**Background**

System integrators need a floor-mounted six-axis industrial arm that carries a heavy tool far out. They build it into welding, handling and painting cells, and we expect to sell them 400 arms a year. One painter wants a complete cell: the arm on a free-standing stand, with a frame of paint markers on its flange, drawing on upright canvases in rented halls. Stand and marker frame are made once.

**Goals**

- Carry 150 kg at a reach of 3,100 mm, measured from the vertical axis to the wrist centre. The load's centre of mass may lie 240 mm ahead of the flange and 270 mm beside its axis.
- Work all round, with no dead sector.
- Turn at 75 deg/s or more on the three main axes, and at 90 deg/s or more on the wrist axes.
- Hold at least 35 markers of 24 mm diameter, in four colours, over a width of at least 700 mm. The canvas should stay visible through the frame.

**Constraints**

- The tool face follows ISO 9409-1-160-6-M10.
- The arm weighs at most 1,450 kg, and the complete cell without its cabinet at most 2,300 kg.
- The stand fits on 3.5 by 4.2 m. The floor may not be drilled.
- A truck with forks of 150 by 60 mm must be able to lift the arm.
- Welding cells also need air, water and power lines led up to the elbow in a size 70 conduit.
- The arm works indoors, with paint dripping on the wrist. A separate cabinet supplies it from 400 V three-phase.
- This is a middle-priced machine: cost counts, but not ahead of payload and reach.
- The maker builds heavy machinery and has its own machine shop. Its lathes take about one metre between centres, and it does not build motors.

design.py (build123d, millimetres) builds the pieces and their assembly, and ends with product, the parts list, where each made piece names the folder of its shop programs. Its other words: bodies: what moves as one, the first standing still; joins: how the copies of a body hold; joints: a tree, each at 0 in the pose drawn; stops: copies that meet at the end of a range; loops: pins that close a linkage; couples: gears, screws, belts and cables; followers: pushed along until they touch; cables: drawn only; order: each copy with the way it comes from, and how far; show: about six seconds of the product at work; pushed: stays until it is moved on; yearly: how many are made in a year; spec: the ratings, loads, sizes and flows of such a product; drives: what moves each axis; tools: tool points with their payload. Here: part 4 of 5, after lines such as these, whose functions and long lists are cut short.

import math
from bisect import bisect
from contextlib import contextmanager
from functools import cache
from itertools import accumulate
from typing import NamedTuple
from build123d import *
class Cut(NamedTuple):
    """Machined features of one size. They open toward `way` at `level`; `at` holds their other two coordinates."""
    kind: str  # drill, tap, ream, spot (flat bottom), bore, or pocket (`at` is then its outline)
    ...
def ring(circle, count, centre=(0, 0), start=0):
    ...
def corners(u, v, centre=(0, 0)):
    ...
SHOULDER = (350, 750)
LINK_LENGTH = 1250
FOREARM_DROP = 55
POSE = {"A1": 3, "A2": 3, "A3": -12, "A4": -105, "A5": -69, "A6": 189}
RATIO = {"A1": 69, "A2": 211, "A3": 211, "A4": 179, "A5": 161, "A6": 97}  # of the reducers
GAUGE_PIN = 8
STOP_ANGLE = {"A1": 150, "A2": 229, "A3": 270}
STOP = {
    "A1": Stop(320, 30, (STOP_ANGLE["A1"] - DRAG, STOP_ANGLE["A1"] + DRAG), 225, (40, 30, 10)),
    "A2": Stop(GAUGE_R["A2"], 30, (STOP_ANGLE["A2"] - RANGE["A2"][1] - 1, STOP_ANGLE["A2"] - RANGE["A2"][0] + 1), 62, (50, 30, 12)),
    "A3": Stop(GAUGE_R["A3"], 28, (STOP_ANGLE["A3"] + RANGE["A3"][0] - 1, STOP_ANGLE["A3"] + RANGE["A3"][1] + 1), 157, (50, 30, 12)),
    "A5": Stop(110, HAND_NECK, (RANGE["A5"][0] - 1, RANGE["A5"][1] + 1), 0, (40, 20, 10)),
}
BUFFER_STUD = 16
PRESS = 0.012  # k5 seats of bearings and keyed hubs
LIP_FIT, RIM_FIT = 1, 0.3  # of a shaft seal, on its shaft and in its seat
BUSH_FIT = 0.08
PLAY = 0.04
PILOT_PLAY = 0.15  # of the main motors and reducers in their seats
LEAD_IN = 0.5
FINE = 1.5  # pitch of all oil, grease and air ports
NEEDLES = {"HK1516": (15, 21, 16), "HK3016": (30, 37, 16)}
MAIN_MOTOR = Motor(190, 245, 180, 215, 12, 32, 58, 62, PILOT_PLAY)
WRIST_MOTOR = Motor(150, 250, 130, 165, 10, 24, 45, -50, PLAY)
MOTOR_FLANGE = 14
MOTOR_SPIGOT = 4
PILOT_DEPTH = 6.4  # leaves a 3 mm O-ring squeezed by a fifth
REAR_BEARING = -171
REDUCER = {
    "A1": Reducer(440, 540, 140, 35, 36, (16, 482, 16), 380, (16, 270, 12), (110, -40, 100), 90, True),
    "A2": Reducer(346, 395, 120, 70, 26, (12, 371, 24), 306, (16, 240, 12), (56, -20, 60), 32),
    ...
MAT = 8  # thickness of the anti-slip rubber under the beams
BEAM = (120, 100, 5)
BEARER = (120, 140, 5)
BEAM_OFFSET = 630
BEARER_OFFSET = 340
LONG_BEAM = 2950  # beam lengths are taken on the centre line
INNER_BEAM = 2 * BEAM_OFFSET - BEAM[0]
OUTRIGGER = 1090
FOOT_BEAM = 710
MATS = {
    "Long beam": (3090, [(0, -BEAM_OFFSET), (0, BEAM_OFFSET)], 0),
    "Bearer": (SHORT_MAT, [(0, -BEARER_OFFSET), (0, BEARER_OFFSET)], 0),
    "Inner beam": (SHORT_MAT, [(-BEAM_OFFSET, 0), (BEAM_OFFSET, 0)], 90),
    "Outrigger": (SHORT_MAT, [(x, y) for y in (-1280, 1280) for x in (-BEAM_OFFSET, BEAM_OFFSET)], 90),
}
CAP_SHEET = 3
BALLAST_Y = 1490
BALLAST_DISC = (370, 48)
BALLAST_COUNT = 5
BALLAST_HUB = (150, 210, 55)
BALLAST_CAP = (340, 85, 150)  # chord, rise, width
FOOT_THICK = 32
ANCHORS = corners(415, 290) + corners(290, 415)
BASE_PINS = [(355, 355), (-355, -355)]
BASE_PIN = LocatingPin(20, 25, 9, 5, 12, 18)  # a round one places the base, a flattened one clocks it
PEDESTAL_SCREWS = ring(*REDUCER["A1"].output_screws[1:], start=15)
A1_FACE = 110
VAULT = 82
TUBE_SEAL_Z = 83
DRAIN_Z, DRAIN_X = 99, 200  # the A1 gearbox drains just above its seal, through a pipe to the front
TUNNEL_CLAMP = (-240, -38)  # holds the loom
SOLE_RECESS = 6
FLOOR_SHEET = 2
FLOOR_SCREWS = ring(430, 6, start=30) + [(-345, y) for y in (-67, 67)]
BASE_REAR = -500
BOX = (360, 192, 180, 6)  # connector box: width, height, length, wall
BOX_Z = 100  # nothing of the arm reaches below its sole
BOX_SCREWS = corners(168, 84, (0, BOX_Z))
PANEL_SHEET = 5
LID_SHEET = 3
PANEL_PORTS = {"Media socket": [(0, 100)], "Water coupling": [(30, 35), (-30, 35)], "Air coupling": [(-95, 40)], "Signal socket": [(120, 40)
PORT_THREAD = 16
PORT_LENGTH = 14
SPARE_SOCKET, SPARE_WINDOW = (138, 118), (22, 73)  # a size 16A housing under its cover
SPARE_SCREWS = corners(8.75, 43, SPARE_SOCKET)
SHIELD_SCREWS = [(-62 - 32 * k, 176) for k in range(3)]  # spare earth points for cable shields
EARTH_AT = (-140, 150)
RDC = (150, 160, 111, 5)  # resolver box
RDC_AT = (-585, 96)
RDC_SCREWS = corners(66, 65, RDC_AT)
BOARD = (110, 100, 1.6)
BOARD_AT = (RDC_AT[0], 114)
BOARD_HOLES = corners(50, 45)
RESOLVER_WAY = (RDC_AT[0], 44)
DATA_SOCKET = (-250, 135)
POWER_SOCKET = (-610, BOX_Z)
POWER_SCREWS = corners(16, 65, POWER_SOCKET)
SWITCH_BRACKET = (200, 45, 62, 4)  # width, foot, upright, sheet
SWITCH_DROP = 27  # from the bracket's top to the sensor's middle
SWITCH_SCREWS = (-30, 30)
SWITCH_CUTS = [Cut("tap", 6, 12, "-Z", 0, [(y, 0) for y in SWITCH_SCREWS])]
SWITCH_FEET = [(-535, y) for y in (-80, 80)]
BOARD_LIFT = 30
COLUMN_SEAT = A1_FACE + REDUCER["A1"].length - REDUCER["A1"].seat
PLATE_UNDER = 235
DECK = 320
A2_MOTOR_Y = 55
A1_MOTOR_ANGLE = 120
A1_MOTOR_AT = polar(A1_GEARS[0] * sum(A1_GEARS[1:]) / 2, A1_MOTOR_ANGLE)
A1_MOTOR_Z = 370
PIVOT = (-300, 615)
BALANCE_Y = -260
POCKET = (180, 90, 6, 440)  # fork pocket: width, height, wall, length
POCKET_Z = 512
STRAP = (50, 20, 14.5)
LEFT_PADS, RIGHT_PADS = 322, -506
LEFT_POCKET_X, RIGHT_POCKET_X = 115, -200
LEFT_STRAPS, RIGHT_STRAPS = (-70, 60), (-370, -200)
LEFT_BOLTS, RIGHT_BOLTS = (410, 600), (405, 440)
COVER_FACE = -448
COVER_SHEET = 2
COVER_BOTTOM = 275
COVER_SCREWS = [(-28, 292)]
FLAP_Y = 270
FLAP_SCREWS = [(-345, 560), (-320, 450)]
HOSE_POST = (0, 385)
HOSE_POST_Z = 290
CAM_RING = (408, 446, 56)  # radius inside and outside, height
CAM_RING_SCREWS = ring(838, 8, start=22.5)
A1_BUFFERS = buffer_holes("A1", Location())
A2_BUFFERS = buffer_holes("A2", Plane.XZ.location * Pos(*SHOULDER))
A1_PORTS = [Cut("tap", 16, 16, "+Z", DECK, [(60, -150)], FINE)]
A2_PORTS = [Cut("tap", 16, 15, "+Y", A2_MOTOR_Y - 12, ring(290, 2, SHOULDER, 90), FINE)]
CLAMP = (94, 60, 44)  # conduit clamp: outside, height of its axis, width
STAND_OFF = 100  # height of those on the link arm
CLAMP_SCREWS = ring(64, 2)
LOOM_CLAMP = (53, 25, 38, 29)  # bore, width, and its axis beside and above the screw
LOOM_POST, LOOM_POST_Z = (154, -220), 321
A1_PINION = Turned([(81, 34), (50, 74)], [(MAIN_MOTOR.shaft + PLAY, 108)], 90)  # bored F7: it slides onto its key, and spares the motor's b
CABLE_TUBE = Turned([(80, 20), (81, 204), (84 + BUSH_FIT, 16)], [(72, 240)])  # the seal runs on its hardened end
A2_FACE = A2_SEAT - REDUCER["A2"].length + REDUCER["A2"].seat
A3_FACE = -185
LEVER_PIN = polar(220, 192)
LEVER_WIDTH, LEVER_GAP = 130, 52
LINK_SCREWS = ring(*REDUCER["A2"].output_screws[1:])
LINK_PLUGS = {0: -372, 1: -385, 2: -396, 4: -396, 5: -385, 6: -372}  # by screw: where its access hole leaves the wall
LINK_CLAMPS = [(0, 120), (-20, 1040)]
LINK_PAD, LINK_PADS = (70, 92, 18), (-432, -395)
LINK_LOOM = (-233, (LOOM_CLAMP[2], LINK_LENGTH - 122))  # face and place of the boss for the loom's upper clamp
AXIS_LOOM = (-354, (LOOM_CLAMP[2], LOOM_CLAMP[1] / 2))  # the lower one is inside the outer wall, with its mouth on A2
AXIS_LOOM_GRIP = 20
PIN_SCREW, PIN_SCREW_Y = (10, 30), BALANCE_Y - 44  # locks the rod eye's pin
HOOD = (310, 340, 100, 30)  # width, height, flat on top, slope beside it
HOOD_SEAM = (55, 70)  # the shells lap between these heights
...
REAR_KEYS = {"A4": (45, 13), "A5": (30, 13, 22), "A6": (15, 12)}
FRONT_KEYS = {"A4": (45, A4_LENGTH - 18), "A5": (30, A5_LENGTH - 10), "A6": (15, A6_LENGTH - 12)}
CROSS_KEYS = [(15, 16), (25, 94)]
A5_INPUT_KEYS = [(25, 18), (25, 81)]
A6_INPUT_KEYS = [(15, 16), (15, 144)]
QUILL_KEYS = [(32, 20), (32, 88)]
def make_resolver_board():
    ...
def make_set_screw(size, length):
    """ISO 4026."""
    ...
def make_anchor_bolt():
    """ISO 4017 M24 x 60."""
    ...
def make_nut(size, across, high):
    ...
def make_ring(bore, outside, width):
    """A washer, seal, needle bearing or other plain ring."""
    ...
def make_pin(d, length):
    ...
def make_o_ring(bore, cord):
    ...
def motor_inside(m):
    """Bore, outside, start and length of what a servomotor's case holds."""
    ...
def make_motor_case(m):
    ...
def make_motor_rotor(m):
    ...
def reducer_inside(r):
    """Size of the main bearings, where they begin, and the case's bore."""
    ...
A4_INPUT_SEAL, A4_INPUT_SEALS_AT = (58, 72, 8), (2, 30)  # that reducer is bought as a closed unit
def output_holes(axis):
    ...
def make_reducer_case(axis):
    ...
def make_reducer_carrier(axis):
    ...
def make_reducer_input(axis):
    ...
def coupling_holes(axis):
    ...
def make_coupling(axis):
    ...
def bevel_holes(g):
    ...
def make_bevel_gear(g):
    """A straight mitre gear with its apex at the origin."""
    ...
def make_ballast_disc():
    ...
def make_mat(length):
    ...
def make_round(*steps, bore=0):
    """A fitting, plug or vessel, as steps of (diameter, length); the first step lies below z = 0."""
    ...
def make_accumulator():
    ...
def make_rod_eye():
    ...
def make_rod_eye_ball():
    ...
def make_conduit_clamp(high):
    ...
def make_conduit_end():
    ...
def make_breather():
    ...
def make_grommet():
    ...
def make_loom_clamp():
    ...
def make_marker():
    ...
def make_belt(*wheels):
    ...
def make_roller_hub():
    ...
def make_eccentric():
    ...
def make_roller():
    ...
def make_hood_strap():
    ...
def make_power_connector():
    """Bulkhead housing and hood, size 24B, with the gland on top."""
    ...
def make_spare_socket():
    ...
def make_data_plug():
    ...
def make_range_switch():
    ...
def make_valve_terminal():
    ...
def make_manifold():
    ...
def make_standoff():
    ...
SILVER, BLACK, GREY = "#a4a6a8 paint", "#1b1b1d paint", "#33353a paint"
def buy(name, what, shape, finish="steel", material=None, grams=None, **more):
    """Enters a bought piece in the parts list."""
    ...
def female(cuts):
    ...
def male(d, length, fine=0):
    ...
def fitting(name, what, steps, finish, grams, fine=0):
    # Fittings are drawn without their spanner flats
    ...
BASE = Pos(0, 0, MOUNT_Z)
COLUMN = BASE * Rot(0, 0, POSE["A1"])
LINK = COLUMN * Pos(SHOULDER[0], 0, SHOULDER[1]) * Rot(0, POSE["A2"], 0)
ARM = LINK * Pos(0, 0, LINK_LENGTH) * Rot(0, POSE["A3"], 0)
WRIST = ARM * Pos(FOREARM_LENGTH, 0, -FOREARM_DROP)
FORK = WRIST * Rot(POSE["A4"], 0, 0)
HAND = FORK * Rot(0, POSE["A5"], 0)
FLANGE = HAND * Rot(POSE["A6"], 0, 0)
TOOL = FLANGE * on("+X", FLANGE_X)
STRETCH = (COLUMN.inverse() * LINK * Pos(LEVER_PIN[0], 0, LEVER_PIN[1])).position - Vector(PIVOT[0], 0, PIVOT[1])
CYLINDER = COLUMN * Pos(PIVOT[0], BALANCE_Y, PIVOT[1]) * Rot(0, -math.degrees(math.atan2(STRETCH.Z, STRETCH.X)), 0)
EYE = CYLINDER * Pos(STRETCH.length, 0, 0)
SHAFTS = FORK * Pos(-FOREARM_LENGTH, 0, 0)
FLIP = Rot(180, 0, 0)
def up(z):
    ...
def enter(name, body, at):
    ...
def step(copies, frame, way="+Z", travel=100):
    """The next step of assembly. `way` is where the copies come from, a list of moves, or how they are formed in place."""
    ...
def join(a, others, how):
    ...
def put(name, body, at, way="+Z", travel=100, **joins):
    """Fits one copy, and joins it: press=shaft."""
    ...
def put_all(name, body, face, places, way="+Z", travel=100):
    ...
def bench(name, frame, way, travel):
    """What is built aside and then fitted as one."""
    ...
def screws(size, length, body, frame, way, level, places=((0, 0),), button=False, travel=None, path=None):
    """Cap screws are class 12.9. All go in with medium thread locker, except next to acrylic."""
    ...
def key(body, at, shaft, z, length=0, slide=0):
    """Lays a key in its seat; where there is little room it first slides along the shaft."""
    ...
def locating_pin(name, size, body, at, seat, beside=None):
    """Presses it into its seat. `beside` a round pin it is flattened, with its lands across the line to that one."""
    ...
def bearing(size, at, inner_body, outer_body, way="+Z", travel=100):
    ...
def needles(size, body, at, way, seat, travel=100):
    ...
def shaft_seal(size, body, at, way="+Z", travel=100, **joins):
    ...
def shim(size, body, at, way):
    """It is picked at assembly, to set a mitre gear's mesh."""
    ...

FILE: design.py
def o_ring(bore, body, at, way="+Z"):
    return put(buy(f"O ring {bore}x3", f"ORING {bore}x3", (make_o_ring, bore, 3), "black rubber", "rubber NBR"), body, at, way, 30)


def taper_plugs(body, frame, ports, sunk=0):
    # Their thread is drawn parallel
    name = buy("Taper plug", "hexagon socket pipe plug DIN 906 M16 x 1.5", (make_set_screw, 16, 10), "zinc steel", grams=12, threads=male(16, 10, FINE))
    for mouth in (mouth for port in ports for mouth in port.mouths):
        put(name, body, frame * mouth * up(-sunk), travel=40)


MOTORS, GEARS = {}, {}
MOTOR_DATA = {
    MAIN_MOTOR: ("Main motor", "AC servomotor 400 V 6.7 kW, 32 Nm to 2000 rpm, 21 Nm at 3000 rpm, 64 Nm peak, with 24 V brake, resolver, thermistor and oil-tight lip seal", {"case": 7000, "rotor": 5500, "stator": 9500, "brake": 2200, "resolver": 200, "bearing": 300, "seal": 10}),
    WRIST_MOTOR: ("Wrist motor", "AC servomotor 400 V 3 kW, 11 Nm to 2600 rpm, 9.5 Nm at 3000 rpm, 22 Nm peak, with 24 V brake, resolver and thermistor", {"case": 4200, "rotor": 3100, "stator": 5400, "brake": 1300, "resolver": 200, "bearing": 150}),
}
REDUCER_KG = {"A1": (42, 62), "A2": (20, 63), "A3": (14, 40), "A4": (3.7, 3.8), "A5": (3.7, 4.6), "A6": (2.3, 3.2)}  # case, carrier
# The counterbalance pulls 230 beside the A2 bearings. With the arm level they bear 8,300 N m at rest and 13,700 in a fast stroke at the rated torque of A1.
# An emergency stop of A1 gives 20,000 N m; for a moment such bearings take twice their rated tilt.
REDUCER_LOADS = {"A1": (4900, 12250, 20000), "A2": (7000, 17500, 15000), "A3": (4900, 12250, 11000), "A4": (1000, 2500, 2700), "A5": (1000, 2500, 2700), "A6": (410, 1030, 1660)}  # N m: rated, peak, tilt


def motor(axis, m, body, rotor_body, face, turn=0, rotor_at=None):
    """Sets a servomotor on the bench; its shaft points along the face's z."""
    title, what, grams = MOTOR_DATA[m]
    at = face * Rot(0, 0, turn)
    parts = [enter(buy(f"{title} case", what, (make_motor_case, m), BLACK, grams=grams["case"]), body, at), enter(buy(f"{title} rotor", what, (make_motor_rotor, m), grams=grams["rotor"]), rotor_body, rotor_at or face)]
    for part, (bore, outside, start, length) in motor_inside(m).items():
        look = {"stator": ["copper"], "seal": ["black rubber", "rubber FKM"]}.get(part, ["steel"])
        name = buy(f"{title} {part}", what, (make_ring, bore, outside, length), *look, grams=grams[part])
        parts += [enter(name, body, at * up(z)) for z in (start, REAR_BEARING)[:1 + (part == "bearing")]]
    step(parts, at)
    MOTORS[axis] = {"case": parts[0], "rotor": parts[1], "at": at, "size": m}
    return parts[1]


def motor_screws(axis, body, length, sliding=False):
    m, face = MOTORS[axis]["size"], MOTORS[axis]["at"] * on("-Z", -MOTOR_FLANGE)
    places = ring(m.circle, 4, start=45)
    if sliding:
        put_all(buy("Motor washer", "thick washer DIN 7349 8.4 x 21 x 4", (make_ring, 8.4, 21, 4), "zinc steel", "steel C45"), body, face, places, travel=30)
    screws(8 if sliding else m.screw, length, body, face, "+Z", 4 * sliding, places)


def reducer(axis, case, carrier, sleeve, way="+Z", travel=200):
    """Fits a reducer on liquid gasket; its three members are (body, place)."""
    r, kg = REDUCER[axis], REDUCER_KG[axis]
    what = "cycloidal reducer {}:1, {} x {}, {} Nm rated, {} Nm peak, with main bearings for {} Nm of tilt and lip seals".format(RATIO[axis], r.flange, r.length, *REDUCER_LOADS[axis])
    size, starts, bore = reducer_inside(r)
    members = (("case", make_reducer_case, case, kg[0]), ("carrier", make_reducer_carrier, carrier, kg[1]), ("input", make_reducer_input, sleeve, 0.015 * sum(kg)))
    parts = {part: enter(buy(f"{axis} reducer {part}", what, (shape, axis), SILVER if part == "case" else "steel", grams=round(1000 * mass), threads=part == "carrier" and female([output_holes(axis)])), *where) for part, shape, where, mass in members}
    main = buy(f"{axis} main bearing", what, (make_ring, r.output - 6, bore, size), grams=round(22 * sum(kg)))
    seal = buy(f"{axis} lip seal", what, (make_ring, r.output - PILOT_PLAY, bore, 7), "black rubber", "rubber FKM", round(2 * sum(kg)))
    rings = [enter(main, case[0], case[1] * up(z)) for z in starts] + [enter(seal, case[0], case[1] * up(r.length - 16))]
    if axis == "A4":  # sealed on all sides, and greased for life
        rings.append(enter(buy("A4 rear seal", what, (make_ring, r.output, bore, 5), "black rubber", "rubber FKM", 20), case[0], case[1] * up(2)))
        rings += [enter(buy("A4 input seal", what, (make_ring, *A4_INPUT_SEAL), "black rubber", "rubber FKM", 25), carrier[0], carrier[1] * up(z)) for z in A4_INPUT_SEALS_AT]
    step([*parts.values(), *rings], case[1], way, travel)
    GEARS[axis] = parts
    return parts["input"]


def case_screws(axis, body, at, length):
    r = REDUCER[axis]
    screws(r.case_screws[0], length, body, at, "+Z", r.seat + r.thick, ring(*r.case_screws[1:]))


def buffers(axis, body, frame, holes, title="Buffer", kind="polyurethane"):
    d, high, stud = STOP[axis].buffer
    name = buy(f"{title} {d}", f"{kind} stop buffer {d} x {high} on a steel plate with M{stud} stud", (make_round, (stud, BUFFER_STUD), (d, high)), "black rubber", grams=3 * d, threads=male(stud, BUFFER_STUD))
    return [put(name, body, frame * hole.mouths[0], travel=BUFFER_STUD + 4) for hole in holes]


CLAMPS, LOOM_CLAMPS = [], []


def clamp(body, at, length=20, name="Conduit clamp", high=CLAMP[1]):
    put(buy(name, f"hinged polyamide conduit clamp NW 70 with foot, {high} high", (make_conduit_clamp, high), "black plastic", "PA6-GF30"), body, at)
    screws(8, length, body, at, "+Z", 8, CLAMP_SCREWS)
    CLAMPS.append((body, at * up(high), CLAMP[2]))


def loom_clamp(body, at, wall=0):
    """On a tapped boss, or bolted to the inside of a `wall`."""
    _, width, offset, high = LOOM_CLAMP
    way = [(0, 0, 15), (-110, 0, 0), (0, 0, -150)] if wall else "+Z"
    put(buy("Loom clamp", "rubber-lined clamp DIN 3016, 53 x 25", (make_loom_clamp,), "zinc steel", grams=60), body, at, way)
    if wall:
        screws(8, 35, body, at, "-Z", -wall, button=True)
        put(NUT_M8, body, at * up(3), way)
    else:
        screws(8, 12, body, at, "+Z", 3, button=True)
    LOOM_CLAMPS.append((body, at * Pos(0, -offset, high), width / 2))


# ================================================================ Assembly, in its order

def lay_mats():
    """Lays the mats on the floor. Gives them by the beam that will rest on each."""
    mats = {}
    for beam, (length, places, turn) in MATS.items():
        name = buy(f"Mat {length}", f"anti-slip rubber mat {MAT} thick, cut to {length} x {BEAM[0]}", (make_mat, length), "black rubber", "rubber")
        mats.update({f"{beam}-{k}": enter(name, "frame", Pos(*at) * Rot(0, 0, turn)) for k, at in enumerate(places, 1)})
    step(list(mats.values()), Location())
    return mats


def build_stand():
    level = MAT + BEAM[1] / 2

    def cap(beam, name, at, x, angles, flip=False):
        put(name, "frame", at * saw_plane(x, angles).location * (FLIP if flip else Location()), travel=30, weld=beam)

    inner = [put("Inner beam", "frame", Pos(-BEAM_OFFSET, -INNER_BEAM / 2, level) * Rot(0, 0, 90))]
    bearers = [put("Bearer", "frame", Pos(-INNER_BEAM / 2, y, MAT + BEARER[1] / 2), travel=200, weld=inner) for y in (-BEARER_OFFSET, BEARER_OFFSET)]
    inner.append(put("Inner beam", "frame", Pos(BEAM_OFFSET, -INNER_BEAM / 2, level) * Rot(0, 0, 90), travel=200, weld=bearers))
    for side in (-1, 1):
        at = Pos(-LONG_BEAM / 2, side * BEAM_OFFSET, level)
        beam = put("Long beam", "frame", at, travel=200, weld=inner)
        cap(beam, "Slope cap", at, LONG_BEAM, SLOPED)
        cap(beam, "Slope cap", at, 0, TUBES["Long beam"].start, True)
        for x in (-BEAM_OFFSET, BEAM_OFFSET):
            at = Pos(x, side * (BEAM_OFFSET + BEAM[0] / 2), level) * Rot(0, 0, 90 * side)
            outrigger = put("Outrigger", "frame", at, travel=200, weld=beam)
            cap(outrigger, "Slope cap", at, OUTRIGGER, SLOPED)
            for name, y in (("Left foot beam", BEAM[0]), ("Right foot beam", -BEAM[0])) if side > 0 else ():
                beside = at * Pos(OUTRIGGER - FOOT_BEAM, y)
                foot = put(name, "frame", beside, travel=200, weld=outrigger)
                cap(foot, "Slope cap", beside, FOOT_BEAM, SLOPED)
                cap(foot, "Mitre cap", beside, 0, TUBES[name].start, True)
    bed = put("Bed plate", "frame", up(MAT + BEARER[1]), weld=bearers)
    first, second = (BASE * Pos(*at) for at in BASE_PINS)
    locating_pin("Base dowel", BASE_PIN, "frame", first, bed)
    locating_pin("Base diamond pin", BASE_PIN, "frame", second, bed, beside=first)
    disc = buy("Ballast disc", "vented lorry brake disc 370 x 48", (make_ballast_disc,), "#8f8a84 paint", "cast iron")
    hub = buy("Ballast hub", "lorry hub ring 210 x 55", (make_ring, *BALLAST_HUB), "#8f8a84 paint", "cast iron")
    for k, x in enumerate((-BEAM_OFFSET, BEAM_OFFSET)):
        below, at = [f"Outrigger-{k + 3}", f"Left foot beam-{k + 1}", f"Right foot beam-{k + 1}"], Pos(x, BALLAST_Y, MAT + BEAM[1])
        for n in range(BALLAST_COUNT):
            below = put(disc, "frame", at * Rot(0, 0, 6 * n), rests=below)
            at *= up(BALLAST_DISC[1])
        below = put(hub, "frame", at, rests=below)
        put("Ballast cap", "frame", at * on("+X", -BALLAST_CAP[2] / 2, (0, BALLAST_HUB[2])), "+Y", rests=below)


def build_axis_1():
    top = A1_FACE + REDUCER["A1"].length
    with bench("base and column", BASE, "+Z", 300):
        base = put("Base", "frame", BASE)
        shaft_seal((CABLE_TUBE.outside[0][0], 100, 10), "frame", BASE * up(TUBE_SEAL_Z), press=base)
        loom_clamp("frame", BASE * on("-Z", VAULT - 4, TUNNEL_CLAMP))
        put(fitting("Drain pipe", "oil drain pipe M16 x 1.5, 230 long, with cap", ((16, 12), (18, 216), (24, 14)), "zinc steel", 220, FINE), "frame", BASE * on("+X", DRAIN_X, (0, DRAIN_Z)), travel=250)
        with bench("column", BASE, "+Z", 300):
            column = put("Column", "column", COLUMN)
            put("Cable tube", "column", COLUMN * up(DECK - length_of(CABLE_TUBE)), "-Z", 150, press=column)
            buffers("A1", "column", COLUMN, A1_BUFFERS)
            put("Stop ring", "stop ring", COLUMN * on("+Z", COLUMN_SEAT, turn=STOP_ANGLE["A1"]), "-Z", 200)
            taper_plugs("column", COLUMN, A1_PORTS + A2_PORTS)
            put("Cam ring", "column", COLUMN * up(PLATE_UNDER - CAM_RING[2]), "-Z")
            screws(8, 70, "column", COLUMN, "-Z", PLATE_UNDER - CAM_RING[2], CAM_RING_SCREWS)
            loom_clamp("column", COLUMN * on("+Z", LOOM_POST_Z, LOOM_POST, -39))
            for cut in TARGET_CUTS:
                put(fitting("Sensor target", "steel switching target 18 x 4 with M4 stud", ((4, 8), (18, 4)), "zinc steel", 9), "column", COLUMN * up(PLATE_UNDER - CAM_RING[2]) * on(cut.way, cut.level, cut.at[0]))
            at = COLUMN * on("-Z", top)
            spun = at * Rot(0, 0, -A1_MOTOR_ANGLE)
            with bench("A1 reducer", COLUMN, "-Z", 250):
                sleeve = reducer("A1", ("column", at), ("frame", BASE * on("-Z", top)), ("A1 input", spun))
                put("A1 centre gear", "A1 input", spun * FLIP * up(4), press=sleeve)
            case_screws("A1", "column", at, 60)
        screws(16, 50, "frame", BASE, "-Z", VAULT + 1, PEDESTAL_SCREWS)
        put("Floor cover", "frame", BASE * up(SOLE_RECESS - FLOOR_SHEET), "-Z")
        screws(4, 10, "frame", BASE, "-Z", SOLE_RECESS - FLOOR_SHEET, FLOOR_SCREWS, button=True)
    washer, bolt = buy("Anchor washer", "ISO7089 M24", (make_ring, 25, 44, 4), "blackened steel"), buy("Anchor bolt", "ISO4017 M24x60", (make_anchor_bolt,), "blackened steel")
    for x, y in ANCHORS:
        for name, z in ((washer, FOOT_THICK - 2), (bolt, FOOT_THICK + 2)):
            put(name, "frame", BASE * Pos(x, y, z), [(0, 0, 70), (x, y, 0)])
    face = COLUMN * on("-Z", A1_MOTOR_Z, A1_MOTOR_AT)
    spun = face * Rot(0, 0, -A1_MOTOR_ANGLE)
    o_ring(174, "column", face * up(RING_Z), "-Z")
    with bench("A1 motor", face, "-Z", 700):
        motor("A1", MAIN_MOTOR, "column", "A1 rotor", face, 0, spun)
        pinion = spun * up(length_of(A1_PINION) + 5) * FLIP
        put("A1 pinion", "A1 rotor", pinion, "-Z", 150)
        set_screw("A1 rotor", pinion, MAIN_MOTOR.shaft, A1_PINION.set_screw)
    motor_screws("A1", "column", 35)


def build_connectors():
    box = BASE * on("-X", BASE_REAR, (0, BOX_Z))
    put("Connector box", "frame", box)
    panel = BASE_REAR - BOX[2] - PANEL_SHEET
    lock_nut = buy("Lock nut", "ISO4035 M16", (make_nut, PORT_THREAD, 24, 8), "zinc steel")
    with bench("connector panel", BASE, "-X", 100):
        put("Connector panel", "frame", box * up(BOX[2]))
        screws(8, 16, "frame", BASE, "-X", panel, [EARTH_AT], button=True)
        put(NUT_M8, "frame", BASE * on("+X", panel + PANEL_SHEET, EARTH_AT))
        screws(6, 12, "frame", BASE, "-X", panel, SHIELD_SCREWS, button=True)
        put(buy("Spare housing", "empty bulkhead housing size 16A with protective cover", (make_spare_socket,), "#8c8e90 paint", grams=140), "frame", BASE * on("-X", panel, SPARE_SOCKET))
        screws(3, 8, "frame", BASE, "-X", panel - 4, SPARE_SCREWS, travel=50)
        for name, what, steps, finish in (
                ("Media socket", "bulkhead socket for welding current, capped", ((64, 8), (56, 26)), "black plastic"),
                ("Water coupling", "bulkhead water coupling, capped", ((28, 14), (36, 22)), "#c9bd55 plastic"),
                ("Air coupling", "bulkhead air coupling, capped", ((24, 12), (26, 20)), "#c8644a plastic"),
                ("Signal socket", "bulkhead field bus socket, capped", ((44, 10), (36, 30), (42, 14)), "zinc steel")):
            fitting(name, what, ((PORT_THREAD, PORT_LENGTH), *steps), finish, 120)
            step([enter(name, "frame", BASE * on("-X", panel, p)) for p in PANEL_PORTS[name]], BASE, "-X", 30)
            step([enter(lock_nut, "frame", BASE * on("+X", panel + PANEL_SHEET, p)) for p in PANEL_PORTS[name]], BASE, "+X", 30)
    screws(8, 200, "frame", BASE, "-X", panel, BOX_SCREWS)
    put(buy("Grommet", "rubber cable bush 24 for a 30 mm hole", (make_grommet,), "black rubber", "rubber EPDM"), "frame", BASE * on("-Y", -BOX[0] / 2, RESOLVER_WAY), press="Connector box-1")
    put(buy("Motor connector", "heavy-duty connector size 24B, 690 V 40 A, with top-entry hood", (make_power_connector,), "#8c8e90 paint", grams=900), "frame", BASE * on("+Y", BOX[0] / 2, POWER_SOCKET, 180))
    screws(4, 12, "frame", BASE, "+Y", BOX[0] / 2 + 5, POWER_SCREWS)
    wall = BASE * on("-Y", -BOX[0] / 2, BOARD_AT)
    post = buy("Standoff", "hexagon standoff M3 x 30, male and female", (make_standoff,), "brass", "brass C360", threads=male(3, 6) + female([Cut("tap", 3, 8, "+Z", BOARD_LIFT)]))
    put_all(post, "frame", wall, BOARD_HOLES)
    put(buy("Resolver board", "safety-rated resolver board for six axes, 24 V, RS-485", (make_resolver_board,), "green plastic", "FR4"), "frame", wall * up(BOARD_LIFT))
    screws(3, 8, "frame", wall, "+Z", BOARD_LIFT + BOARD[2], BOARD_HOLES)
    side = BASE * on("-Y", -BOX[0] / 2, RDC_AT)
    with bench("resolver box", side, "+Z", 100):
        put("Resolver box", "frame", side)
        put(buy("Data plug", "angled round data connector, 17 poles, 24 V", (make_data_plug,), "zinc steel", grams=150, threads=male(PORT_THREAD, PORT_LENGTH)), "frame", BASE * on("-X", RDC_AT[0] - RDC[0] / 2, DATA_SOCKET))
        put(lock_nut, "frame", BASE * on("+X", RDC_AT[0] - RDC[0] / 2 + RDC[3], DATA_SOCKET), [(0, 0, 20), (-100, 0, 0)])
    put("Resolver box lid", "frame", side * up(RDC[2]))
    screws(5, 120, "frame", BASE, "-Y", -BOX[0] / 2 - RDC[2] - LID_SHEET, RDC_SCREWS)
    width, foot, upright, sheet = SWITCH_BRACKET
    roof = BOX_Z + BOX[1] / 2
    with bench("range switch", BASE, "-X", 250):
        put("Switch bracket", "frame", BASE * Pos(BASE_REAR - foot, -width / 2, roof))
        put(buy("Range sensor", "inductive position sensor 24 V, range 8 mm", (make_range_switch,), "#8c8e90 paint", grams=600, threads=female(SWITCH_CUTS)), "frame", BASE * on("-X", BASE_REAR - sheet, (0, roof + upright - SWITCH_DROP)))
        screws(6, 12, "frame", BASE, "+X", BASE_REAR, [(y, roof + upright - SWITCH_DROP) for y in SWITCH_SCREWS], button=True)
    screws(6, 12, "frame", BASE, "+Z", roof + sheet, SWITCH_FEET, button=True)


def build_axis_2():
    at = on("-Y", A2_FACE + REDUCER["A2"].length)
    shoulder = COLUMN * Pos(SHOULDER[0], 0, SHOULDER[1])
    reducer("A2", ("column", shoulder * at), ("link", LINK * at), ("A2 rotor", shoulder * at))
    case_screws("A2", "column", shoulder * at, 45)
    buffers("A2", "column", COLUMN, A2_BUFFERS)
    link = put("Link arm", "link", LINK, "-Y", 55)
    screws(16, 50, "link", LINK, "-Y", A2_FACE - 26, LINK_SCREWS, travel=350)
    for screw, y in LINK_PLUGS.items():
        put(buy("Blanking plug", "push-in blanking plug for a 27 mm hole", (make_pin, 27.3, 10), "#a4a6a8 plastic", "TPE"), "link", LINK * on("+Y", y, LINK_SCREWS[screw]), "-Z", press=link)
    face = shoulder * on("-Y", A2_MOTOR_Y)
    o_ring(174, "column", face * up(RING_Z), "-Z")
    with bench("A2 motor", face, "-Z", 400):
        motor("A2", MAIN_MOTOR, "column", "A2 rotor", face, 180)
    motor_screws("A2", "column", 30)
    return link


def build_counterbalance(link):
    front, back = (lambda x, at=(0, 0): CYLINDER * on("+X", x, at)), (lambda x, at=(0, 0): CYLINDER * on("-X", x, at))
    rod_start = STRETCH.length - EYE_REACH + ROD_THREAD[2] - length_of(ROD)
    piston = rod_start + PISTON.inside[-1][1] - length_of(PISTON)
    with bench("counterbalance", CYLINDER, "-X", 800):
        head = put("Cylinder head", "cylinder", CYLINDER * Pos(HEAD_X, 0, 0))
        for name, what, (bore, outside, width), at in (("Rod seal", "hydraulic rod seal", ROD_SEAL, back(HEAD_X + HEAD_CUTS[2].level)), ("Rod wiper", "rod wiper", WIPER, front(HEAD_X + HEAD_BLOCK[0] - WIPER[2]))):
            put(buy(name, f"{what} {bore} x {outside} x {width}, metal cased", (make_ring, bore - 0.8, outside + 0.8, width), "black rubber", "rubber NBR"), "cylinder", at, press=head)
        put("Rod bush", "cylinder", front(HEAD_X + BARREL_SEAT), "-Z", press=head)
        put_all("Strut", "cylinder", front(HEAD_X + HEAD_BLOCK[0]), NOSE_SCREWS)
        screws(8, 70, "cylinder", CYLINDER, "-X", HEAD_X, NOSE_SCREWS)
        with bench("piston and rod", CYLINDER, "-X", 400):
            put("Piston rod", "piston", front(rod_start))
            o_ring(35, "piston", front(rod_start + O_RING_LAND + O_RING_GROOVE / 2), "-Z")
            put("Piston", "piston", front(piston), "-Z")
            screws(20, 45, "piston", CYLINDER, "-X", piston + PISTON.inside[0][1], travel=90)
            guide = buy("Guide ring", "piston guide tape 9.7 x 1.5, PTFE with bronze, cut for a bore of 80", (make_ring, GUIDE_RING[0], 80 - PLAY, 9.7), "#6b5a3a plastic", "PTFE", flexible=True)
            seal = buy("Piston seal", "hydraulic piston seal 80 x 68 x 10", (make_ring, 67.4, 81.2, PISTON_SEAL[1]), "black rubber", "rubber NBR")
            for k, name in enumerate((guide, seal, guide)):
                put(name, "piston", front(piston + LAND[1] + k * (LAND[1] + GUIDE_RING[1])), "opened" if name == seal else "wound")
        with bench("barrel", CYLINDER, "-X", 400):
            put("Cylinder barrel", "cylinder", front(BARREL_X))
            o_ring(91, "cylinder", front(BARREL_X + length_of(BARREL) - O_RING_LAND - O_RING_GROOVE / 2))
        yoke = put("Cylinder yoke", "cylinder", CYLINDER, "-X", 300)
        screws(16, 180, "cylinder", CYLINDER, "+X", HEAD_X + HEAD_BLOCK[0], TIE_SCREWS)
        put_all(buy("Accumulator", "nitrogen accumulator 1.4 l, 250 bar, charged to 52 bar, with bonded seal", (make_accumulator,), BLACK, grams=4600, threads=male(20, 16, FINE)), "cylinder", back(HEAD_X), ACCUMULATOR_AT, travel=350)
        put(fitting("Pressure gauge", "pressure gauge 250 bar, 40 across, back entry", ((12, 9), (17, 5), (40, 20)), "steel", 90, FINE), "cylinder", CYLINDER * on("+Z", HEAD_BLOCK[2] / 2, (HEAD_X + GALLERY_X, 0)))
        put(fitting("Fill valve", "filling valve with bursting disc 250 bar", ((12, 9), (22, 14), (14, 12)), "steel", 70, FINE), "cylinder", front(HEAD_X + HEAD_BLOCK[0], ACCUMULATOR_AT[0]))
        put(SCREW_PLUG, "cylinder", CYLINDER * on("-Z", -HEAD_BLOCK[2] / 2, (HEAD_X + GALLERY_X, 0)))
        with bench("cylinder cap", CYLINDER, "-X", 100):
            put("Cylinder cap", "cylinder", back(BARREL_X))
            put(buy("Breather", "sintered breather filter M12 x 1.5", (make_breather,), "bronze", grams=20, threads=male(12, 7, FINE)), "cylinder", back(BARREL_X - SPIDER_THICK))
            put_all("Spacer", "cylinder", back(BARREL_X - SPIDER_THICK), HOOD_SCREWS)
            screws(8, 20, "cylinder", CYLINDER, "+X", BARREL_X, HOOD_SCREWS)
        screws(4, 16, "cylinder", CYLINDER, "-X", BARREL_X - SPIDER_THICK, BARREL_SCREWS)
        put("Hood nose", "cylinder", front(HOOD_X[1]), travel=200)
        screws(8, 20, "cylinder", CYLINDER, "+X", HOOD_X[1] + NOSE[0] - NOSE_SEAT[1], NOSE_SCREWS, button=True)
        what = "clamping rod eye ISO 6982, size 40, 80 kN, with maintenance-free ball"
        thread = female([Cut("tap", ROD_THREAD[0], ROD_THREAD[2] + 2, "-X", -EYE_REACH, fine=ROD_THREAD[1])])
        _, ball = step([enter(buy("Rod eye", what, (make_rod_eye,), grams=1800, threads=thread), "piston", EYE), enter(buy("Rod eye ball", what, (make_rod_eye_ball,), grams=250), "link", EYE)], EYE, "+X")
        with bench("hood", CYLINDER, "-X", 600):
            lower = put("Lower hood shell", "cylinder", CYLINDER * Plane((HOOD_X[0], HOOD[0] / 2, HOOD_SEAM[1]), x_dir=(0, 0, -1), z_dir=(0, -1, 0)).location)
            upper = put("Upper hood shell", "cylinder", CYLINDER * Plane((HOOD_X[0], -HOOD[0] / 2 - HOOD_SHEET, HOOD_SEAM[0]), x_dir=(0, 0, 1), z_dir=(0, 1, 0)).location, "+X")
            put("Hood end", "cylinder", back(HOOD_X[0]), weld=lower)
            for x in (0, -HOOD_STRAP_PITCH):
                put(buy("Hood strap", "stainless band clamp 12 x 0.7", (make_hood_strap,), material="stainless steel 304", flexible=True), "cylinder", CYLINDER * Pos(x, 0, 0), "wound", tie=[lower, upper])
        screws(8, 20, "cylinder", CYLINDER, "-X", HOOD_X[0] - CAP_SHEET, HOOD_SCREWS, button=True)
        for way, side in (("+Y", 1), ("-Y", -1)):
            put("Trunnion bush", "cylinder", CYLINDER * on(way, side * (YOKE[1] / 2 - 35)), press=yoke)
    put("Outer trunnion pin", "column", COLUMN * on("-Y", BALANCE_Y - 116, PIVOT), travel=140, press="Column-1")
    put("Inner trunnion pin", "column", COLUMN * on("+Y", BALANCE_Y + 116, PIVOT), travel=150, press="Column-1")
    put("Rod eye pin", "link", LINK * on("-Y", BALANCE_Y + LEVER_WIDTH / 2 - 16, LEVER_PIN), travel=200, press=[link, ball])
    set_screw("link", LINK * on("-Y", 0, LEVER_PIN, 90), 40, -PIN_SCREW_Y, PIN_SCREW, 32)
    nipple = fitting("Grease nipple", "flat grease nipple DIN 3404 M16 x 1.5", ((16, 8), (19, 5), (11, 4), (16, 4)), "zinc steel", 20, FINE)
    for way, side, pin in (("-Y", -1, TRUNNION_PIN), ("+Y", 1, INNER_PIN)):
        put(nipple, "column", COLUMN * on(way, BALANCE_Y + side * (116 + length_of(pin)), PIVOT), travel=15)


def build_axis_3():
    at = on("-Y", A3_FACE + REDUCER["A3"].length)
    with bench("arm", ARM, "+Y", 100):
        shaft_seal(A3_SEAL, "arm", ARM * on("+Y", A3_WALL), "-Z", press=put("Arm housing", "arm", ARM))
        reducer("A3", ("arm", ARM * at), ("link", LINK * up(LINK_LENGTH) * at), ("A3 rotor", ARM * at))
        case_screws("A3", "arm", ARM * at, 50)
        buffers("A3", "arm", ARM, A3_BUFFERS)
        taper_plugs("arm", ARM, A3_PORTS, 4)
    screws(16, 50, "link", LINK, "-Y", A3_FACE - 26, ring(200, 10, (0, LINK_LENGTH), 18), travel=200)
    face = ARM * on("-Y", A3_MOTOR_Y)
    o_ring(174, "arm", face * up(RING_Z), "-Z")
    with bench("A3 motor", face, "-Z", 300):
        motor("A3", MAIN_MOTOR, "arm", "A3 rotor", face, 180)
        coupling("A3", "A3 rotor", face * up(6))
        with bench("A3 input shaft", face, "+Z", 60):
            quill = face * up(MAIN_MOTOR.reach + 2)
            put("A3 input shaft", "A3 rotor", quill)
            for seat in QUILL_KEYS:
                key("A3 rotor", quill, *seat)
    motor_screws("A3", "arm", 40)


def spindle(name, body, housing_body, at, keys, gear=None, places=BEARINGS_AT):
    """A mitre gear's shaft, built on the bench; a small gear passes the bearings' seats with it. Gives the shaft and what presses into the housing."""
    start = at * up(SHAFT_START)
    shaft = put(name, body, start)
    rings = [bearing(size, at * up(z), body, housing_body, way) for size, z, way in zip(("6005", "6205"), places, ("-Z", "+Z"))]
    join(shaft, [inner for inner, _ in rings], "press")
    seals = [shaft_seal((*FLOATING[:2], places[0] - SEAL_AT), housing_body, at * up(SEAL_AT), "-Z")] if places == BEARINGS_AT else []
    shim(SMALL_SHIM, body, at * up(SMALL_BEVEL.back), "-Z")
    for seat in keys:
        key(body, start, *seat)
    if gear:
        TRAIN[body + " gear"] = put(gear, body, at, "-Z", press=shaft)
    return shaft, seals + [outer for _, outer in rings]


def keeper(body, at):
    put("Bearing keeper", body, at)
    screws(4, 10, body, at, "+Z", KEEPER[2], KEEPER_SCREWS, button=True, travel=50)


def set_screw(body, at, shaft, z, size=SET_SCREW, travel=40):
    name = buy(f"Set screw M{size[0]}", "ISO4026 M{}x{}".format(*size), (make_set_screw, *size), "blackened steel")
    put(name, body, at * on("+Y", (round(shaft) + PRESS) / 2 + size[1], (0, z)), travel=travel)


def keyed_wheel(name, piece, body, at, shaft, way="+Z", flanged=False, reach=40):
    """Fits a warmed pulley or pinion on its keyed shaft, where a set screw keeps it. One pulley of each belt is `flanged`."""
    if flanged:
        with bench(body + " wheel", at, way, 150):
            copy = put(name, body, at, press=shaft)
            (seat, outside, thick), (start, end) = PULLEY_FLANGE, toothed(piece)
            disc = buy("Pulley flange", f"pulley flange {seat} x {outside} x {thick}", (make_ring, seat - BUSH_FIT, outside, thick), "zinc steel", "steel DC01")
            for side, z in (("-Z", start - thick), ("+Z", end)):
                put(disc, body, at * up(z), side, press=copy)  # the seat's edge is also rolled over it
    else:
        copy = put(name, body, at, way, 150, press=shaft)
    set_screw(body, at, piece.inside[-1][0], piece.set_screw, travel=reach)
    return copy


def coupling(axis, body, at):
    """Slides a coupling on a motor's shaft."""
    piece, heights = COUPLINGS[axis]
    what = f"rigid sleeve coupling {piece.inside[0][0]}/{piece.inside[-1][0]} with keyways"
    with bench(axis + " coupling", at, "+Z", 100):
        put(buy(axis + " coupling", what, (make_coupling, axis), material="steel C45", threads=female(coupling_holes(axis))), body, at)
        for z in heights:
            set_screw(body, at, piece.inside[0][0], z)


def belt(name, length, distance, body, at, *rollers):
    wheels = [(0, 0, AT10[2] / 2), (distance, 0, AT10[2] / 2), *rollers]
    return put(buy(name, f"toothed belt {BELT_WIDTH} AT{AT10[0]} / {length}", (make_belt, *wheels), "black rubber", "rubber"), body, at, "wound")


def mitre_gear(name, g):
    what = f"hardened mitre gear, module {g.module}, {g.teeth} teeth, bore {g.bore} with keyway" + ", hub and bearing seat ground" * (g == LARGE_PINION)
    return buy(name, what, (make_bevel_gear, g), material="case-hardening steel 16MnCr5", threads=female(bevel_holes(g)))


TRAIN = {}
A5_PHASE = -POSE["A4"]  # the A5 train stands with its pulley's set screw on top
ROLLERS = {axis: FORK * on(way, side * FORK_FLOOR) * Pos(*ROLLER_AT) for axis, way, side in (("A5", "+Y", 1), ("A6", "-Y", -1))}


def build_swivel(small):
    """The swivel housing with the A6 input, both reducers and the tool flange."""
    hand = put("Swivel housing", "hand", HAND)
    at = HAND * on("+X", 0)
    with bench("A6 input", at, "+Z", 200):
        join(hand, spindle("A6 input shaft", "A6 input", "hand", at, A6_INPUT_KEYS, small, A6_BEARINGS_AT)[1], "press")
    keeper("hand", at * up(A6_KEEPER_AT))
    seat = on("+X", HAND_FRONT - REDUCER["A6"].seat)
    reducer("A6", ("hand", HAND * seat), ("flange", FLANGE * seat), ("A6 input", HAND * seat))
    case_screws("A6", "hand", HAND * seat, 25)
    flange = put("Tool flange", "flange", TOOL * up(-length_of(TOOL_FLANGE)))
    screws(8, 25, "flange", TOOL, "+Z", -17, ring(*REDUCER["A6"].output_screws[1:]))
    put(buy("Tool dowel", "ISO2338 10x20", (make_pin, 10 + PRESS, 20)), "flange", TOOL * Pos(*TOOL_PIN[0], -10), press=flange)
    seat = on("+Y", HAND_SEAT - REDUCER["A5"].seat)
    reducer("A5", ("hand", HAND * seat), ("fork", FORK * seat), ("A5 input", FORK * seat * Rot(0, 0, 90)))
    case_screws("A5", "hand", HAND * seat, 30)
    taper_plugs("hand", HAND, HAND_PORTS, 4)
    return hand

def build_fork():
    """The fork with its cross shafts, the swivel housing and both belts."""
    small = mitre_gear("Small mitre gear", SMALL_BEVEL)
    fork = put("Wrist fork", "fork", FORK)
    buffers("A5", "fork", FORK, A5_BUFFERS, "Wrist buffer", "solid polyurethane 90 Shore A")
    between = lambda g, tooth: (tooth + 0.5) * 360 / g.teeth  # in mesh, with the pulley's set screw along the belt's pocket
    axes = {
        "A6 cross": FORK * on("-Y", 0, (APEX_X, 0), between(SMALL_BEVEL, -5)),
        "A5 cross": FORK * on("+Y", 0, (APEX_X, 0), between(LARGE_WHEEL, 11) + A5_PHASE),
        "A5 input": FORK * on("+Y", 0, turn=90),
        "A6 idler": HAND * on("-Y", 0, turn=between(SMALL_BEVEL, 0)),
    }
    shafts = {}
    for body, gear, way in (("A5 cross", None, "+Y"), ("A6 cross", small, "-Y")):
        with bench(body, FORK, way, 200):
            shafts[body], rings = spindle("Cross shaft", body, "fork", axes[body], CROSS_KEYS, gear)
        join(fork, rings, "press")
        keeper("fork", FORK * on(way, 0, (APEX_X, 0)) * up(PULLEY_AT))
        if not gear:  # the large wheel comes through the fork's mouth, and a ram through the opposite bore presses it on
            TRAIN[body + " gear"], = step([enter(mitre_gear("A5 mitre wheel", LARGE_WHEEL), body, axes[body])], FORK, [(0, -32, 0), (-130, 0, 0)])
            join(shafts[body], TRAIN[body + " gear"], "press")
    with bench("swivel housing", FORK, "+X", 300):
        hand = build_swivel(small)
    at = axes["A5 input"]
    with bench("A5 input", at, "+Z", 120):
        shafts["A5 input"] = put("A5 input shaft", "A5 input", at * up(A5_INPUT_AT))
        inner, outer = bearing("6205", at * up(BEARINGS_AT[1]), "A5 input", "fork")
        join(shafts["A5 input"], inner, "press")
        key("A5 input", at * up(A5_INPUT_AT), *A5_INPUT_KEYS[1])
        sleeve = put("A5 pilot sleeve", "fork", at * up(A5_PILOT_AT), press=[outer, fork, GEARS["A5"]["carrier"]])
        shaft_seal((30, LOCATING[1], 7), "fork", at * up(A5_PILOT_AT + LEAD_IN), "-Z", press=sleeve)
        key("A5 input", at * up(A5_INPUT_AT), *A5_INPUT_KEYS[0])
    with bench("trunnion", FORK, "-Y", 150):
        shafts["A6 idler"], (*rings, locating) = spindle("Cross shaft", "A6 idler", "hand", axes["A6 idler"], CROSS_KEYS, small)
        with bench("trunnion and bearing", FORK, "-Y", 100):  # the trunnion's collar lies on the anvil
            trunnion = put("Swivel trunnion", "hand", HAND * on("-Y", -TRUNNION_AT), press=locating)
            inner, outer = bearing("61818", FORK * on("-Y", -FORK_GAP), "hand", "fork", "-Z")
            join(trunnion, inner, "press")
    join(fork, outer, "press")
    join(hand, rings, "press")
    screws(10, 20, "fork", FORK, "+Y", FORK_FLOOR - A5_SCREW_SINK, A5_SCREWS, travel=60)
    screws(6, 20, "hand", HAND, "-Y", -94, TRUNNION_SCREWS, travel=60)
    for body, at in axes.items():
        TRAIN[body + " pulley"] = keyed_wheel("Wrist pulley", WRIST_PULLEY, body, at * up(PULLEY_AT), shafts[body], flanged="cross" not in body)
    for axis, way, side in (("A5", "+Y", 1), ("A6", "-Y", -1)):
        at = FORK * on(way, side * (PULLEY_AT + toothed(WRIST_PULLEY)[0] + 0.5), (APEX_X, 0))
        TRAIN[axis + " wrist belt"] = belt("Wrist belt", 700, -APEX_X, "fork", at, (ROLLER_AT[0] - APEX_X, ROLLER_AT[1], ROLLER[0] / 2))
        what = "eccentric tension roller 50 x 23 on sealed ball bearings, 4 mm offset"
        parts = ((buy("Roller hub", what, (make_roller_hub,), grams=170), "fork"), (buy("Tension roller", what, (make_roller,), grams=160), axis + " roller"))
        _, TRAIN[axis + " roller"] = step([enter(name, body, ROLLERS[axis]) for name, body in parts], ROLLERS[axis])
        screws(8, 25, "fork", ROLLERS[axis], "+Z", ROLLER_SCREW_SEAT, [(-ROLLER[3], 0)], travel=50)
        put(axis + " belt cover", "fork", FORK * on(way, side * FORK_SIDE))
        screws(4, 12, "fork", FORK, way, side * (FORK_SIDE + 3.5), WRIST_COVER_SCREWS)
    cover = FORK * on("+Y", FORK_SIDE + WRIST_COVER_THICK)
    put("Wrist cap", "fork", cover)
    screws(6, 16, "fork", cover, "+Z", length_of(WRIST_CAP), WRIST_CAP_SCREWS, button=True)
    put("Gauge holder", "fork", cover)
    screws(4, 16, "fork", cover, "+Z", GAUGE_HOLDER[2], GAUGE_SCREWS)
    put(SCREW_PLUG, "fork", cover * Pos(*A5_GAUGE, GAUGE_HOLDER[2]))
    # After mastering, a second plug shuts the setting pin's hole between the belt's room and the throat
    stopper = buy("Gauge plug", f"push-in sealing plug with head, for an {GAUGE_PIN} mm hole", (make_round, (GAUGE_PIN + RIM_FIT, 8), (12, 3)), "#a4a6a8 plastic", "TPE")
    put(stopper, "fork", FORK * on("-Y", FORK_GAP, A5_GAUGE), travel=20, press=fork)
    for way, side in (("+Z", 1), ("-Z", -1)):
        put(OIL_PLUG, "fork", FORK * on(way, side * 93, FORK_PLUG))
    return fork


def drive_tube(axis, along, size, start, joint, socket):
    """Presses a cup to its shoulder in each half, and shrinks the halves together. Gives the front half and its place."""
    body, sunk = axis + " shaft", CUP_SEAT - NEEDLES[size][2]
    front = put(axis + " drive tube", body, along(joint))
    needles(size, body, along(joint + socket[1] + sunk), "-Z", front)
    with bench(axis + " rear tube", along(start), "-Z", 100):
        needles(size, body, along(start + sunk), "-Z", put(axis + " rear tube", body, along(start), press=front))
    return front, along(joint)


def build_inner_shafts():
    """The A5 tube with the A6 shaft in it, and both pinions. Gives the seal for the fork's mouth; keyways are filled with liquid gasket."""
    apex, along = FORK * on("-X", APEX_X), lambda x: SHAFTS * on("+X", x)
    tube, at = drive_tube("A5", lambda x: along(x) * Rot(0, 0, A5_PHASE), "HK1516", A5_SHAFT[0], A5_JOINT, A5_SOCKET)
    inner, outer = bearing("6206", FORK * on("+X", A4_FACE - 16), "A5 shaft", "fork")
    join(tube, inner, "press")
    join(GEARS["A4"]["carrier"], outer, "press")
    shim(LARGE_SHIM, "A5 shaft", apex * up(LARGE_PINION.back), "-Z")
    key("A5 shaft", at, *FRONT_KEYS["A5"])
    shaft = put("A6 drive shaft", "A6 shaft", along(A6_SHAFT[0]), travel=1500)
    needles("HK1516", "A5 shaft", along(A5_SHAFT[1] - TUBE_SEAL[2] - CUP_SEAT), "+Z", tube)
    shaft_seal(TUBE_SEAL, "A5 shaft", along(A5_SHAFT[1] - TUBE_SEAL[2] - LEAD_IN), press=tube)
    spun = apex * Rot(0, 0, -A5_PHASE)
    with bench("A5 pinion", apex, "-Z", 100):
        TRAIN["A5 pinion"] = put(mitre_gear("A5 mitre pinion", LARGE_PINION), "A5 shaft", spun, press=tube)
        seal = shaft_seal((LARGE_PINION.hub, 80, 10), "fork", FORK * on("+X", A4_FACE), "-Z")
    set_screw("A5 shaft", spun, LARGE_PINION.bore, PINION_SCREW)
    inner, outer = bearing("6002", apex * up(PINION_BEARING_AT), "A6 shaft", "A5 shaft", "-Z")
    join(shaft, inner, "press")
    join(TRAIN["A5 pinion"], outer, "press")
    shim(SMALL_SHIM, "A6 shaft", apex * up(SMALL_PINION.back), "-Z")
    key("A6 shaft", along(A6_SHAFT[0]), *FRONT_KEYS["A6"], slide=60)
    TRAIN["A6 pinion"] = put(mitre_gear("A6 mitre pinion", SMALL_PINION), "A6 shaft", apex, "-Z", press=shaft)
    return seal


def build_wrist():
    seat = on("+X", A4_FACE - REDUCER["A4"].length)
    put("Wrist root", "arm", ROOT)
    reducer("A4", ("arm", ROOT * up(ROOT_LENGTH - REDUCER["A4"].seat)), ("fork", FORK * seat), ("A4 shaft", WRIST * seat))
    case_screws("A4", "arm", ROOT * up(ROOT_LENGTH - REDUCER["A4"].seat), 30)
    put("Root cap", "arm", ROOT * on("+Y", 118, ROOT_PLUG))
    screws(12, 35, "arm", ROOT, "+Y", 124, [ROOT_PLUG])
    put("Arm extension", "arm", ARM * on("+X", ARM_FRONT, A4_LINE), "-Z")
    screws(10, 80, "arm", ROOT, "+Z", 60, ROOT_SCREWS, travel=300)
    with bench("inner shafts", FORK, "+X", 1500):  # their bearing is pressed into the reducer while that lies open
        seal = build_inner_shafts()
    with bench("fork", FORK, "+X", 100):
        join(build_fork(), seal, "press")
    screws(10, 70, "fork", FORK * seat, "-Z", 2, ring(106, 8, start=22.5), travel=700)
    with bench("A4 drive tube", FORK, "-X", 1400):
        _, at = drive_tube("A4", lambda x: ARM * on("+X", x, A4_LINE), "HK3016", A4_SHAFT[0], A4_JOINT, A4_SOCKET)
        key("A4 shaft", at, *FRONT_KEYS["A4"])


def build_forearm():
    with bench("wrist", ARM, "+X", 1200):
        build_wrist()
    for u, v in ring(*TUBE_SCREWS):
        screws(8, 30, "arm", ARM, "+X", ARM_FRONT + 14, [(u, v - FOREARM_DROP)], path=[(35, 0, 0), (0, u, v)])
    fixed, turning = (lambda x: ARM * on("+X", x, A4_LINE)), (lambda x: SHAFTS * on("+X", x))
    inner, outer = bearing("6009", fixed(BRIDGE_X), "A4 shaft", "arm", "-Z", 150)
    join("A4 rear tube-1", inner, "press")
    join("Arm housing-1", outer, "press")
    put("Bridge keeper", "arm", fixed(BRIDGE_X - BRIDGE_KEEPER[2]), "-Z", 150)
    screws(6, 16, "arm", fixed(BRIDGE_X), "-Z", -BRIDGE_KEEPER[2], BRIDGE_SCREWS, button=True, travel=150)
    for axis, shaft, piece, heading in (("A4", A4_SHAFT, A4_PULLEY, 90), ("A5", A5_SHAFT, A5_PULLEY, -90)):
        key(axis + " shaft", fixed(shaft[0]), *REAR_KEYS[axis], slide=-150)
        keyed_wheel(axis + " pulley", piece, axis + " shaft", fixed(PULLEY_X[axis]), axis + " rear tube-1", "-Z", True, 260)
        TRAIN[axis + " belt"] = belt("Motor belt", 580, MOTOR_PITCH, "arm", fixed(PULLEY_X[axis] + 1.5) * Rot(0, 0, heading))
    key("A6 shaft", turning(A6_SHAFT[0]), *REAR_KEYS["A6"], slide=-100)
    dowel = buy("Plate dowel", "ISO2338 {}x{}".format(*PLATE_DOWEL), (make_pin, PLATE_DOWEL[0] + PRESS, PLATE_DOWEL[1]))
    first, second = (ARM * on("-X", ARM_REAR, at) for at in PLATE_DOWELS)
    put(dowel, "arm", first * up(-PLATE_DOWEL[1] / 2), press="Arm housing-1")
    locating_pin("Plate diamond pin", PLATE_PIN, "arm", second, "Arm housing-1", beside=first)
    put("Motor plate", "arm", ARM * on("-X", ARM_REAR, turn=180))
    screws(8, 25, "arm", ARM, "-X", MOTOR_X + 9, PLATE_SCREWS)
    for axis in ("A4", "A5", "A6"):
        face = ARM * on("+X", MOTOR_X, WRIST_MOTORS[axis])
        inward = (A4_LINE[1] - WRIST_MOTORS[axis][1]) / 10  # a pulley enters its slack belt so far off its place
        if not inward:  # the sliding motors are set on liquid gasket
            o_ring(124, "arm", face * up(RING_Z), "-Z")
        with bench(axis + " motor", face, [(0, 0, -5), (0, inward, 0), (0, 0, -150)] if inward else "-Z", 150):
            if inward:
                rotor = motor(axis, WRIST_MOTOR, "arm", axis + " rotor", face)
                TRAIN[axis + " motor pulley"] = keyed_wheel("Motor pulley", MOTOR_PULLEY, axis + " rotor", face * up(6), rotor)
            else:
                motor(axis, WRIST_MOTOR, "arm", "A6 shaft", face, rotor_at=turning(MOTOR_X))
                coupling(axis, "A6 shaft", turning(MOTOR_X + 5))
        if inward:
            put(buy("Eccentric", "eccentric bush 16 x 14 with hexagon, for M6, 2 mm offset", (make_eccentric,), "zinc steel", "steel C45"), "arm", ARM * on("-X", MOTOR_X, ECCENTRICS[axis]), travel=300)
            screws(6, 30, "arm", ARM, "-X", MOTOR_X - ECCENTRIC[1], [ECCENTRICS[axis]], travel=300)
        motor_screws(axis, "arm", 35 if inward else 30, bool(inward))
    for at in BELT_WINDOWS:  # from behind, past the plugs of the A3 motor, on liquid gasket
        put("Window cover", "arm", ARM * on("+Y", WINDOW_Y, at), [(0, 0, 40), (-100, 0, 0)])
        screws(4, 10, "arm", ARM, "+Y", WINDOW_Y + WINDOW_SHEET, corners(*WINDOW_SCREWS, at), button=True)


def build_fittings():
    for name, strap, way, side, y, x, straps, bolts in (("left", "Long strap", "+Y", 1, LEFT_PADS, LEFT_POCKET_X, LEFT_STRAPS, LEFT_BOLTS), ("right", "Short strap", "-Y", -1, RIGHT_PADS, RIGHT_POCKET_X, RIGHT_STRAPS, RIGHT_BOLTS)):
        if side > 0:
            clamp("column", COLUMN * Pos(*HOSE_POST, HOSE_POST_Z))
        with bench(name + " fork pocket", COLUMN, way, 200):
            tube = put("Fork pocket", "column", COLUMN * Pos(x - POCKET[3] / 2, y + side * (STRAP[1] + POCKET[0] / 2), POCKET_Z))
            for u in straps:
                put(strap, "column", COLUMN * on("-Y", y + STRAP[1] * (side > 0), (u, 0)), "+Z" if side > 0 else "-Z", weld=tube)
        screws(12, 40, "column", COLUMN, way, y + side * STRAP[1], [(u, z) for u in straps for z in bolts])
    with bench("cable cover", COLUMN, "-X", 200):
        cover = put("Cable cover", "column", COLUMN * Plane((COVER_FACE - COVER_SHEET, FLAP_Y, COVER_BOTTOM), x_dir=(0, 0, 1), z_dir=(1, 0, 0)).location)
        put("Cover flap", "column", COLUMN * on("-Y", FLAP_Y + COVER_SHEET), "-Z", weld=cover)
    screws(6, 12, "column", COLUMN, "+Y", FLAP_Y + COVER_SHEET, FLAP_SCREWS, button=True)
    screws(6, 12, "column", COLUMN, "-X", COVER_FACE - COVER_SHEET, COVER_SCREWS, button=True)
    for at, y in zip(LINK_CLAMPS, LINK_PADS):
        clamp("link", LINK * on("-Y", y, at, 90), name="Stand-off clamp", high=STAND_OFF)
    loom_clamp("link", LINK * on("+Y", *AXIS_LOOM, -90), AXIS_LOOM_GRIP)
    loom_clamp("link", LINK * on("-Y", *LINK_LOOM, -90))
    with bench("top bracket", ARM, "+Z", 200):
        put("Top bracket", "arm", ARM * up(ARM_TOP))
        for x, y, heading in LOOM_HANGERS:
            loom_clamp("arm", ARM * on("-Z", ARM_TOP, (x, y), heading))
    screws(10, 25, "arm", ARM, "+Z", ARM_TOP + TOP_THICK, ARM_PAD_HOLES)
    for x, y, heading in TOP_CLAMPS:
        clamp("arm", ARM * on("+Z", ARM_TOP + TOP_THICK, (x, y), heading), 16)
    thread = lambda outside, to: [{"male": outside, "d": GLAND, "pitch": 1.5, "from": [0, 0, 0], "to": [0, 0, to]}]
    put(buy("Conduit end", "conduit end fitting NW 70, M75 x 1.5", (make_conduit_end,), "black plastic", "PA6", 450, threads=thread(True, -20)), "arm", ARM * Pos(*HOSE_END, ARM_TOP + TOP_THICK))
    put(buy("Gland nut", "lock nut M75 x 1.5", (make_nut, GLAND, 88, 9), "black plastic", "PA6", threads=thread(False, 9)), "arm", ARM * on("-Z", ARM_TOP, HOSE_END), travel=30)
    with bench("valve bracket", ARM, "+Y", 250):
        put("Valve bracket", "arm", ARM * Plane((0, SIDE_PAD_Y, SIDE_TOP), x_dir=(0, 0, -1), z_dir=(0, 1, 0)).location)
        under = ARM * on("-Z", SIDE_SHELF_Z, SHELF_CLAMP, 180)
        clamp("arm", under, 25)
        put_all(NUT_M8, "arm", under * FLIP * up(SIDE_SHEET), CLAMP_SCREWS, travel=30)
    screws(8, 20, "arm", ARM, "+Y", SIDE_PAD_Y + SIDE_SHEET, SIDE_PADS)
    for name, at, places in ((buy("Valve terminal", "pneumatic valve terminal, four stations", (make_valve_terminal,), "aluminium", grams=1400), VALVE_AT, VALVE_SCREWS), (buy("Water manifold", "brass water manifold, two ways", (make_manifold,), "brass", grams=900), MANIFOLD_AT, MANIFOLD_SCREWS)):
        put(name, "arm", ARM * on("+Y", SIDE_PAD_Y + SIDE_SHEET, at, 180))
        screws(6, 20, "arm", ARM, "+Y", SIDE_PAD_Y + SIDE_SHEET + 12, places, button=True)


def build_painting_frame():
    def on_washers(length, way, level, places):
        face = TOOL * on(way, level)
        step([enter(buy("Washer M8", "ISO7089 M8", (make_ring, *WASHER), "zinc steel"), "flange", TOOL * on(way, level, p)) for p in places], face)
        screws(8, length, "flange", TOOL, way, level + WAY[way].Z * WASHER[2], places, button=True)

    with bench("tool adapter", TOOL, "+Z", 50):
        put("Tool adapter", "flange", TOOL * up(-6))
        put_all("Strut", "flange", TOOL * up(14), STRUTS)
        screws(8, 20, "flange", TOOL, "-Z", 9, STRUTS)
    screws(10, 30, "flange", TOOL, "+Z", 14, TOOL_SCREWS)
    rear = 14 + length_of(STRUT) + STAY[1]
    inner, front = rear + RAIL_THICK[0], rear + RAIL_THICK[0] + length_of(SPACER)
    others = TRIANGLE + OUTER_RAIL + [POSTS[0][0], POSTS[1][1]]
    with bench("painting frame", TOOL, "+Z", 50):
        put("Rear marker frame", "flange", TOOL * up(rear))
        ladder = TOOL * up(rear - STAY[1] / 2)
        put_all("Cross bar", "flange", ladder, CROSS_BARS, "-Z")
        on_washers(30, "+Z", inner, CROSS_BARS)
        put_all("Rail stay", "flange", ladder, [(x, 0) for x, _ in POSTS[3]], "-Z")
        for way, side in (("+X", 1), ("-X", -1)):
            screws(6, 30, "flange", ladder, way, side * (CROSS_BAR[0] / 2 + STAY[0]), BAR_END_SCREWS)
        put("Rear marker rail", "flange", TOOL * up(rear))
        put_all("Spacer", "flange", TOOL * up(inner), STAYED + others)
        screws(8, 45, "flange", TOOL, "-Z", rear - STAY[1], STAYED, button=True)
        on_washers(30, "-Z", rear, others)
        inks = {"Black": ("#26262a", (0, 1, 2, 5, 7, 8)), "Red": ("#8a2538", (3,)), "Blue": ("#3f7fb5", (4, 9)), "Yellow": ("#c9bd55", (6,))}
        for ink, (colour, seats) in inks.items():
            put_all(buy(ink + " marker", f"valve paint marker with sprung 12 mm nib, {ink.lower()}", (make_marker,), colour + " plastic", "PP", 55), "flange", TOOL * up(inner), [rail[k] for rail in MARKERS for k in seats])
        put("Front marker frame", "flange", TOOL * up(front))
        put("Front marker rail", "flange", TOOL * up(front))
        on_washers(20, "+Z", front + RAIL_THICK[1], STAYED + others)
    screws(8, 35, "flange", TOOL, "+Z", rear, STRUTS)


ROOT = ARM * on("+X", ARM_FRONT + EXTENSION, A4_LINE, ROOT_TURN)
RING_Z = (MOTOR_SPIGOT + PILOT_DEPTH) / 2
NUT_M8 = buy("Nut M8", "ISO4032 M8", (make_nut, 8, 13, 6.8), "zinc steel")
OIL_PLUG = fitting("Oil plug", "magnetic screw plug DIN 908 M16 x 1.5 with sealing ring", ((16, 12), (22, 4)), "zinc steel", 25, FINE)
SCREW_PLUG = fitting("Screw plug", "screw plug DIN 908 M12 x 1.5 with sealing ring", ((12, 7.5), (17, 4.5)), "zinc steel", 12, FINE)
mats = lay_mats()
with bench("stand", Location(), "+Z", 200):
    build_stand()
for beam, mat in mats.items():
    join(beam, mat, "rests")
build_axis_1()
build_connectors()
build_counterbalance(build_axis_2())
build_axis_3()
build_forearm()
build_fittings()
build_painting_frame()
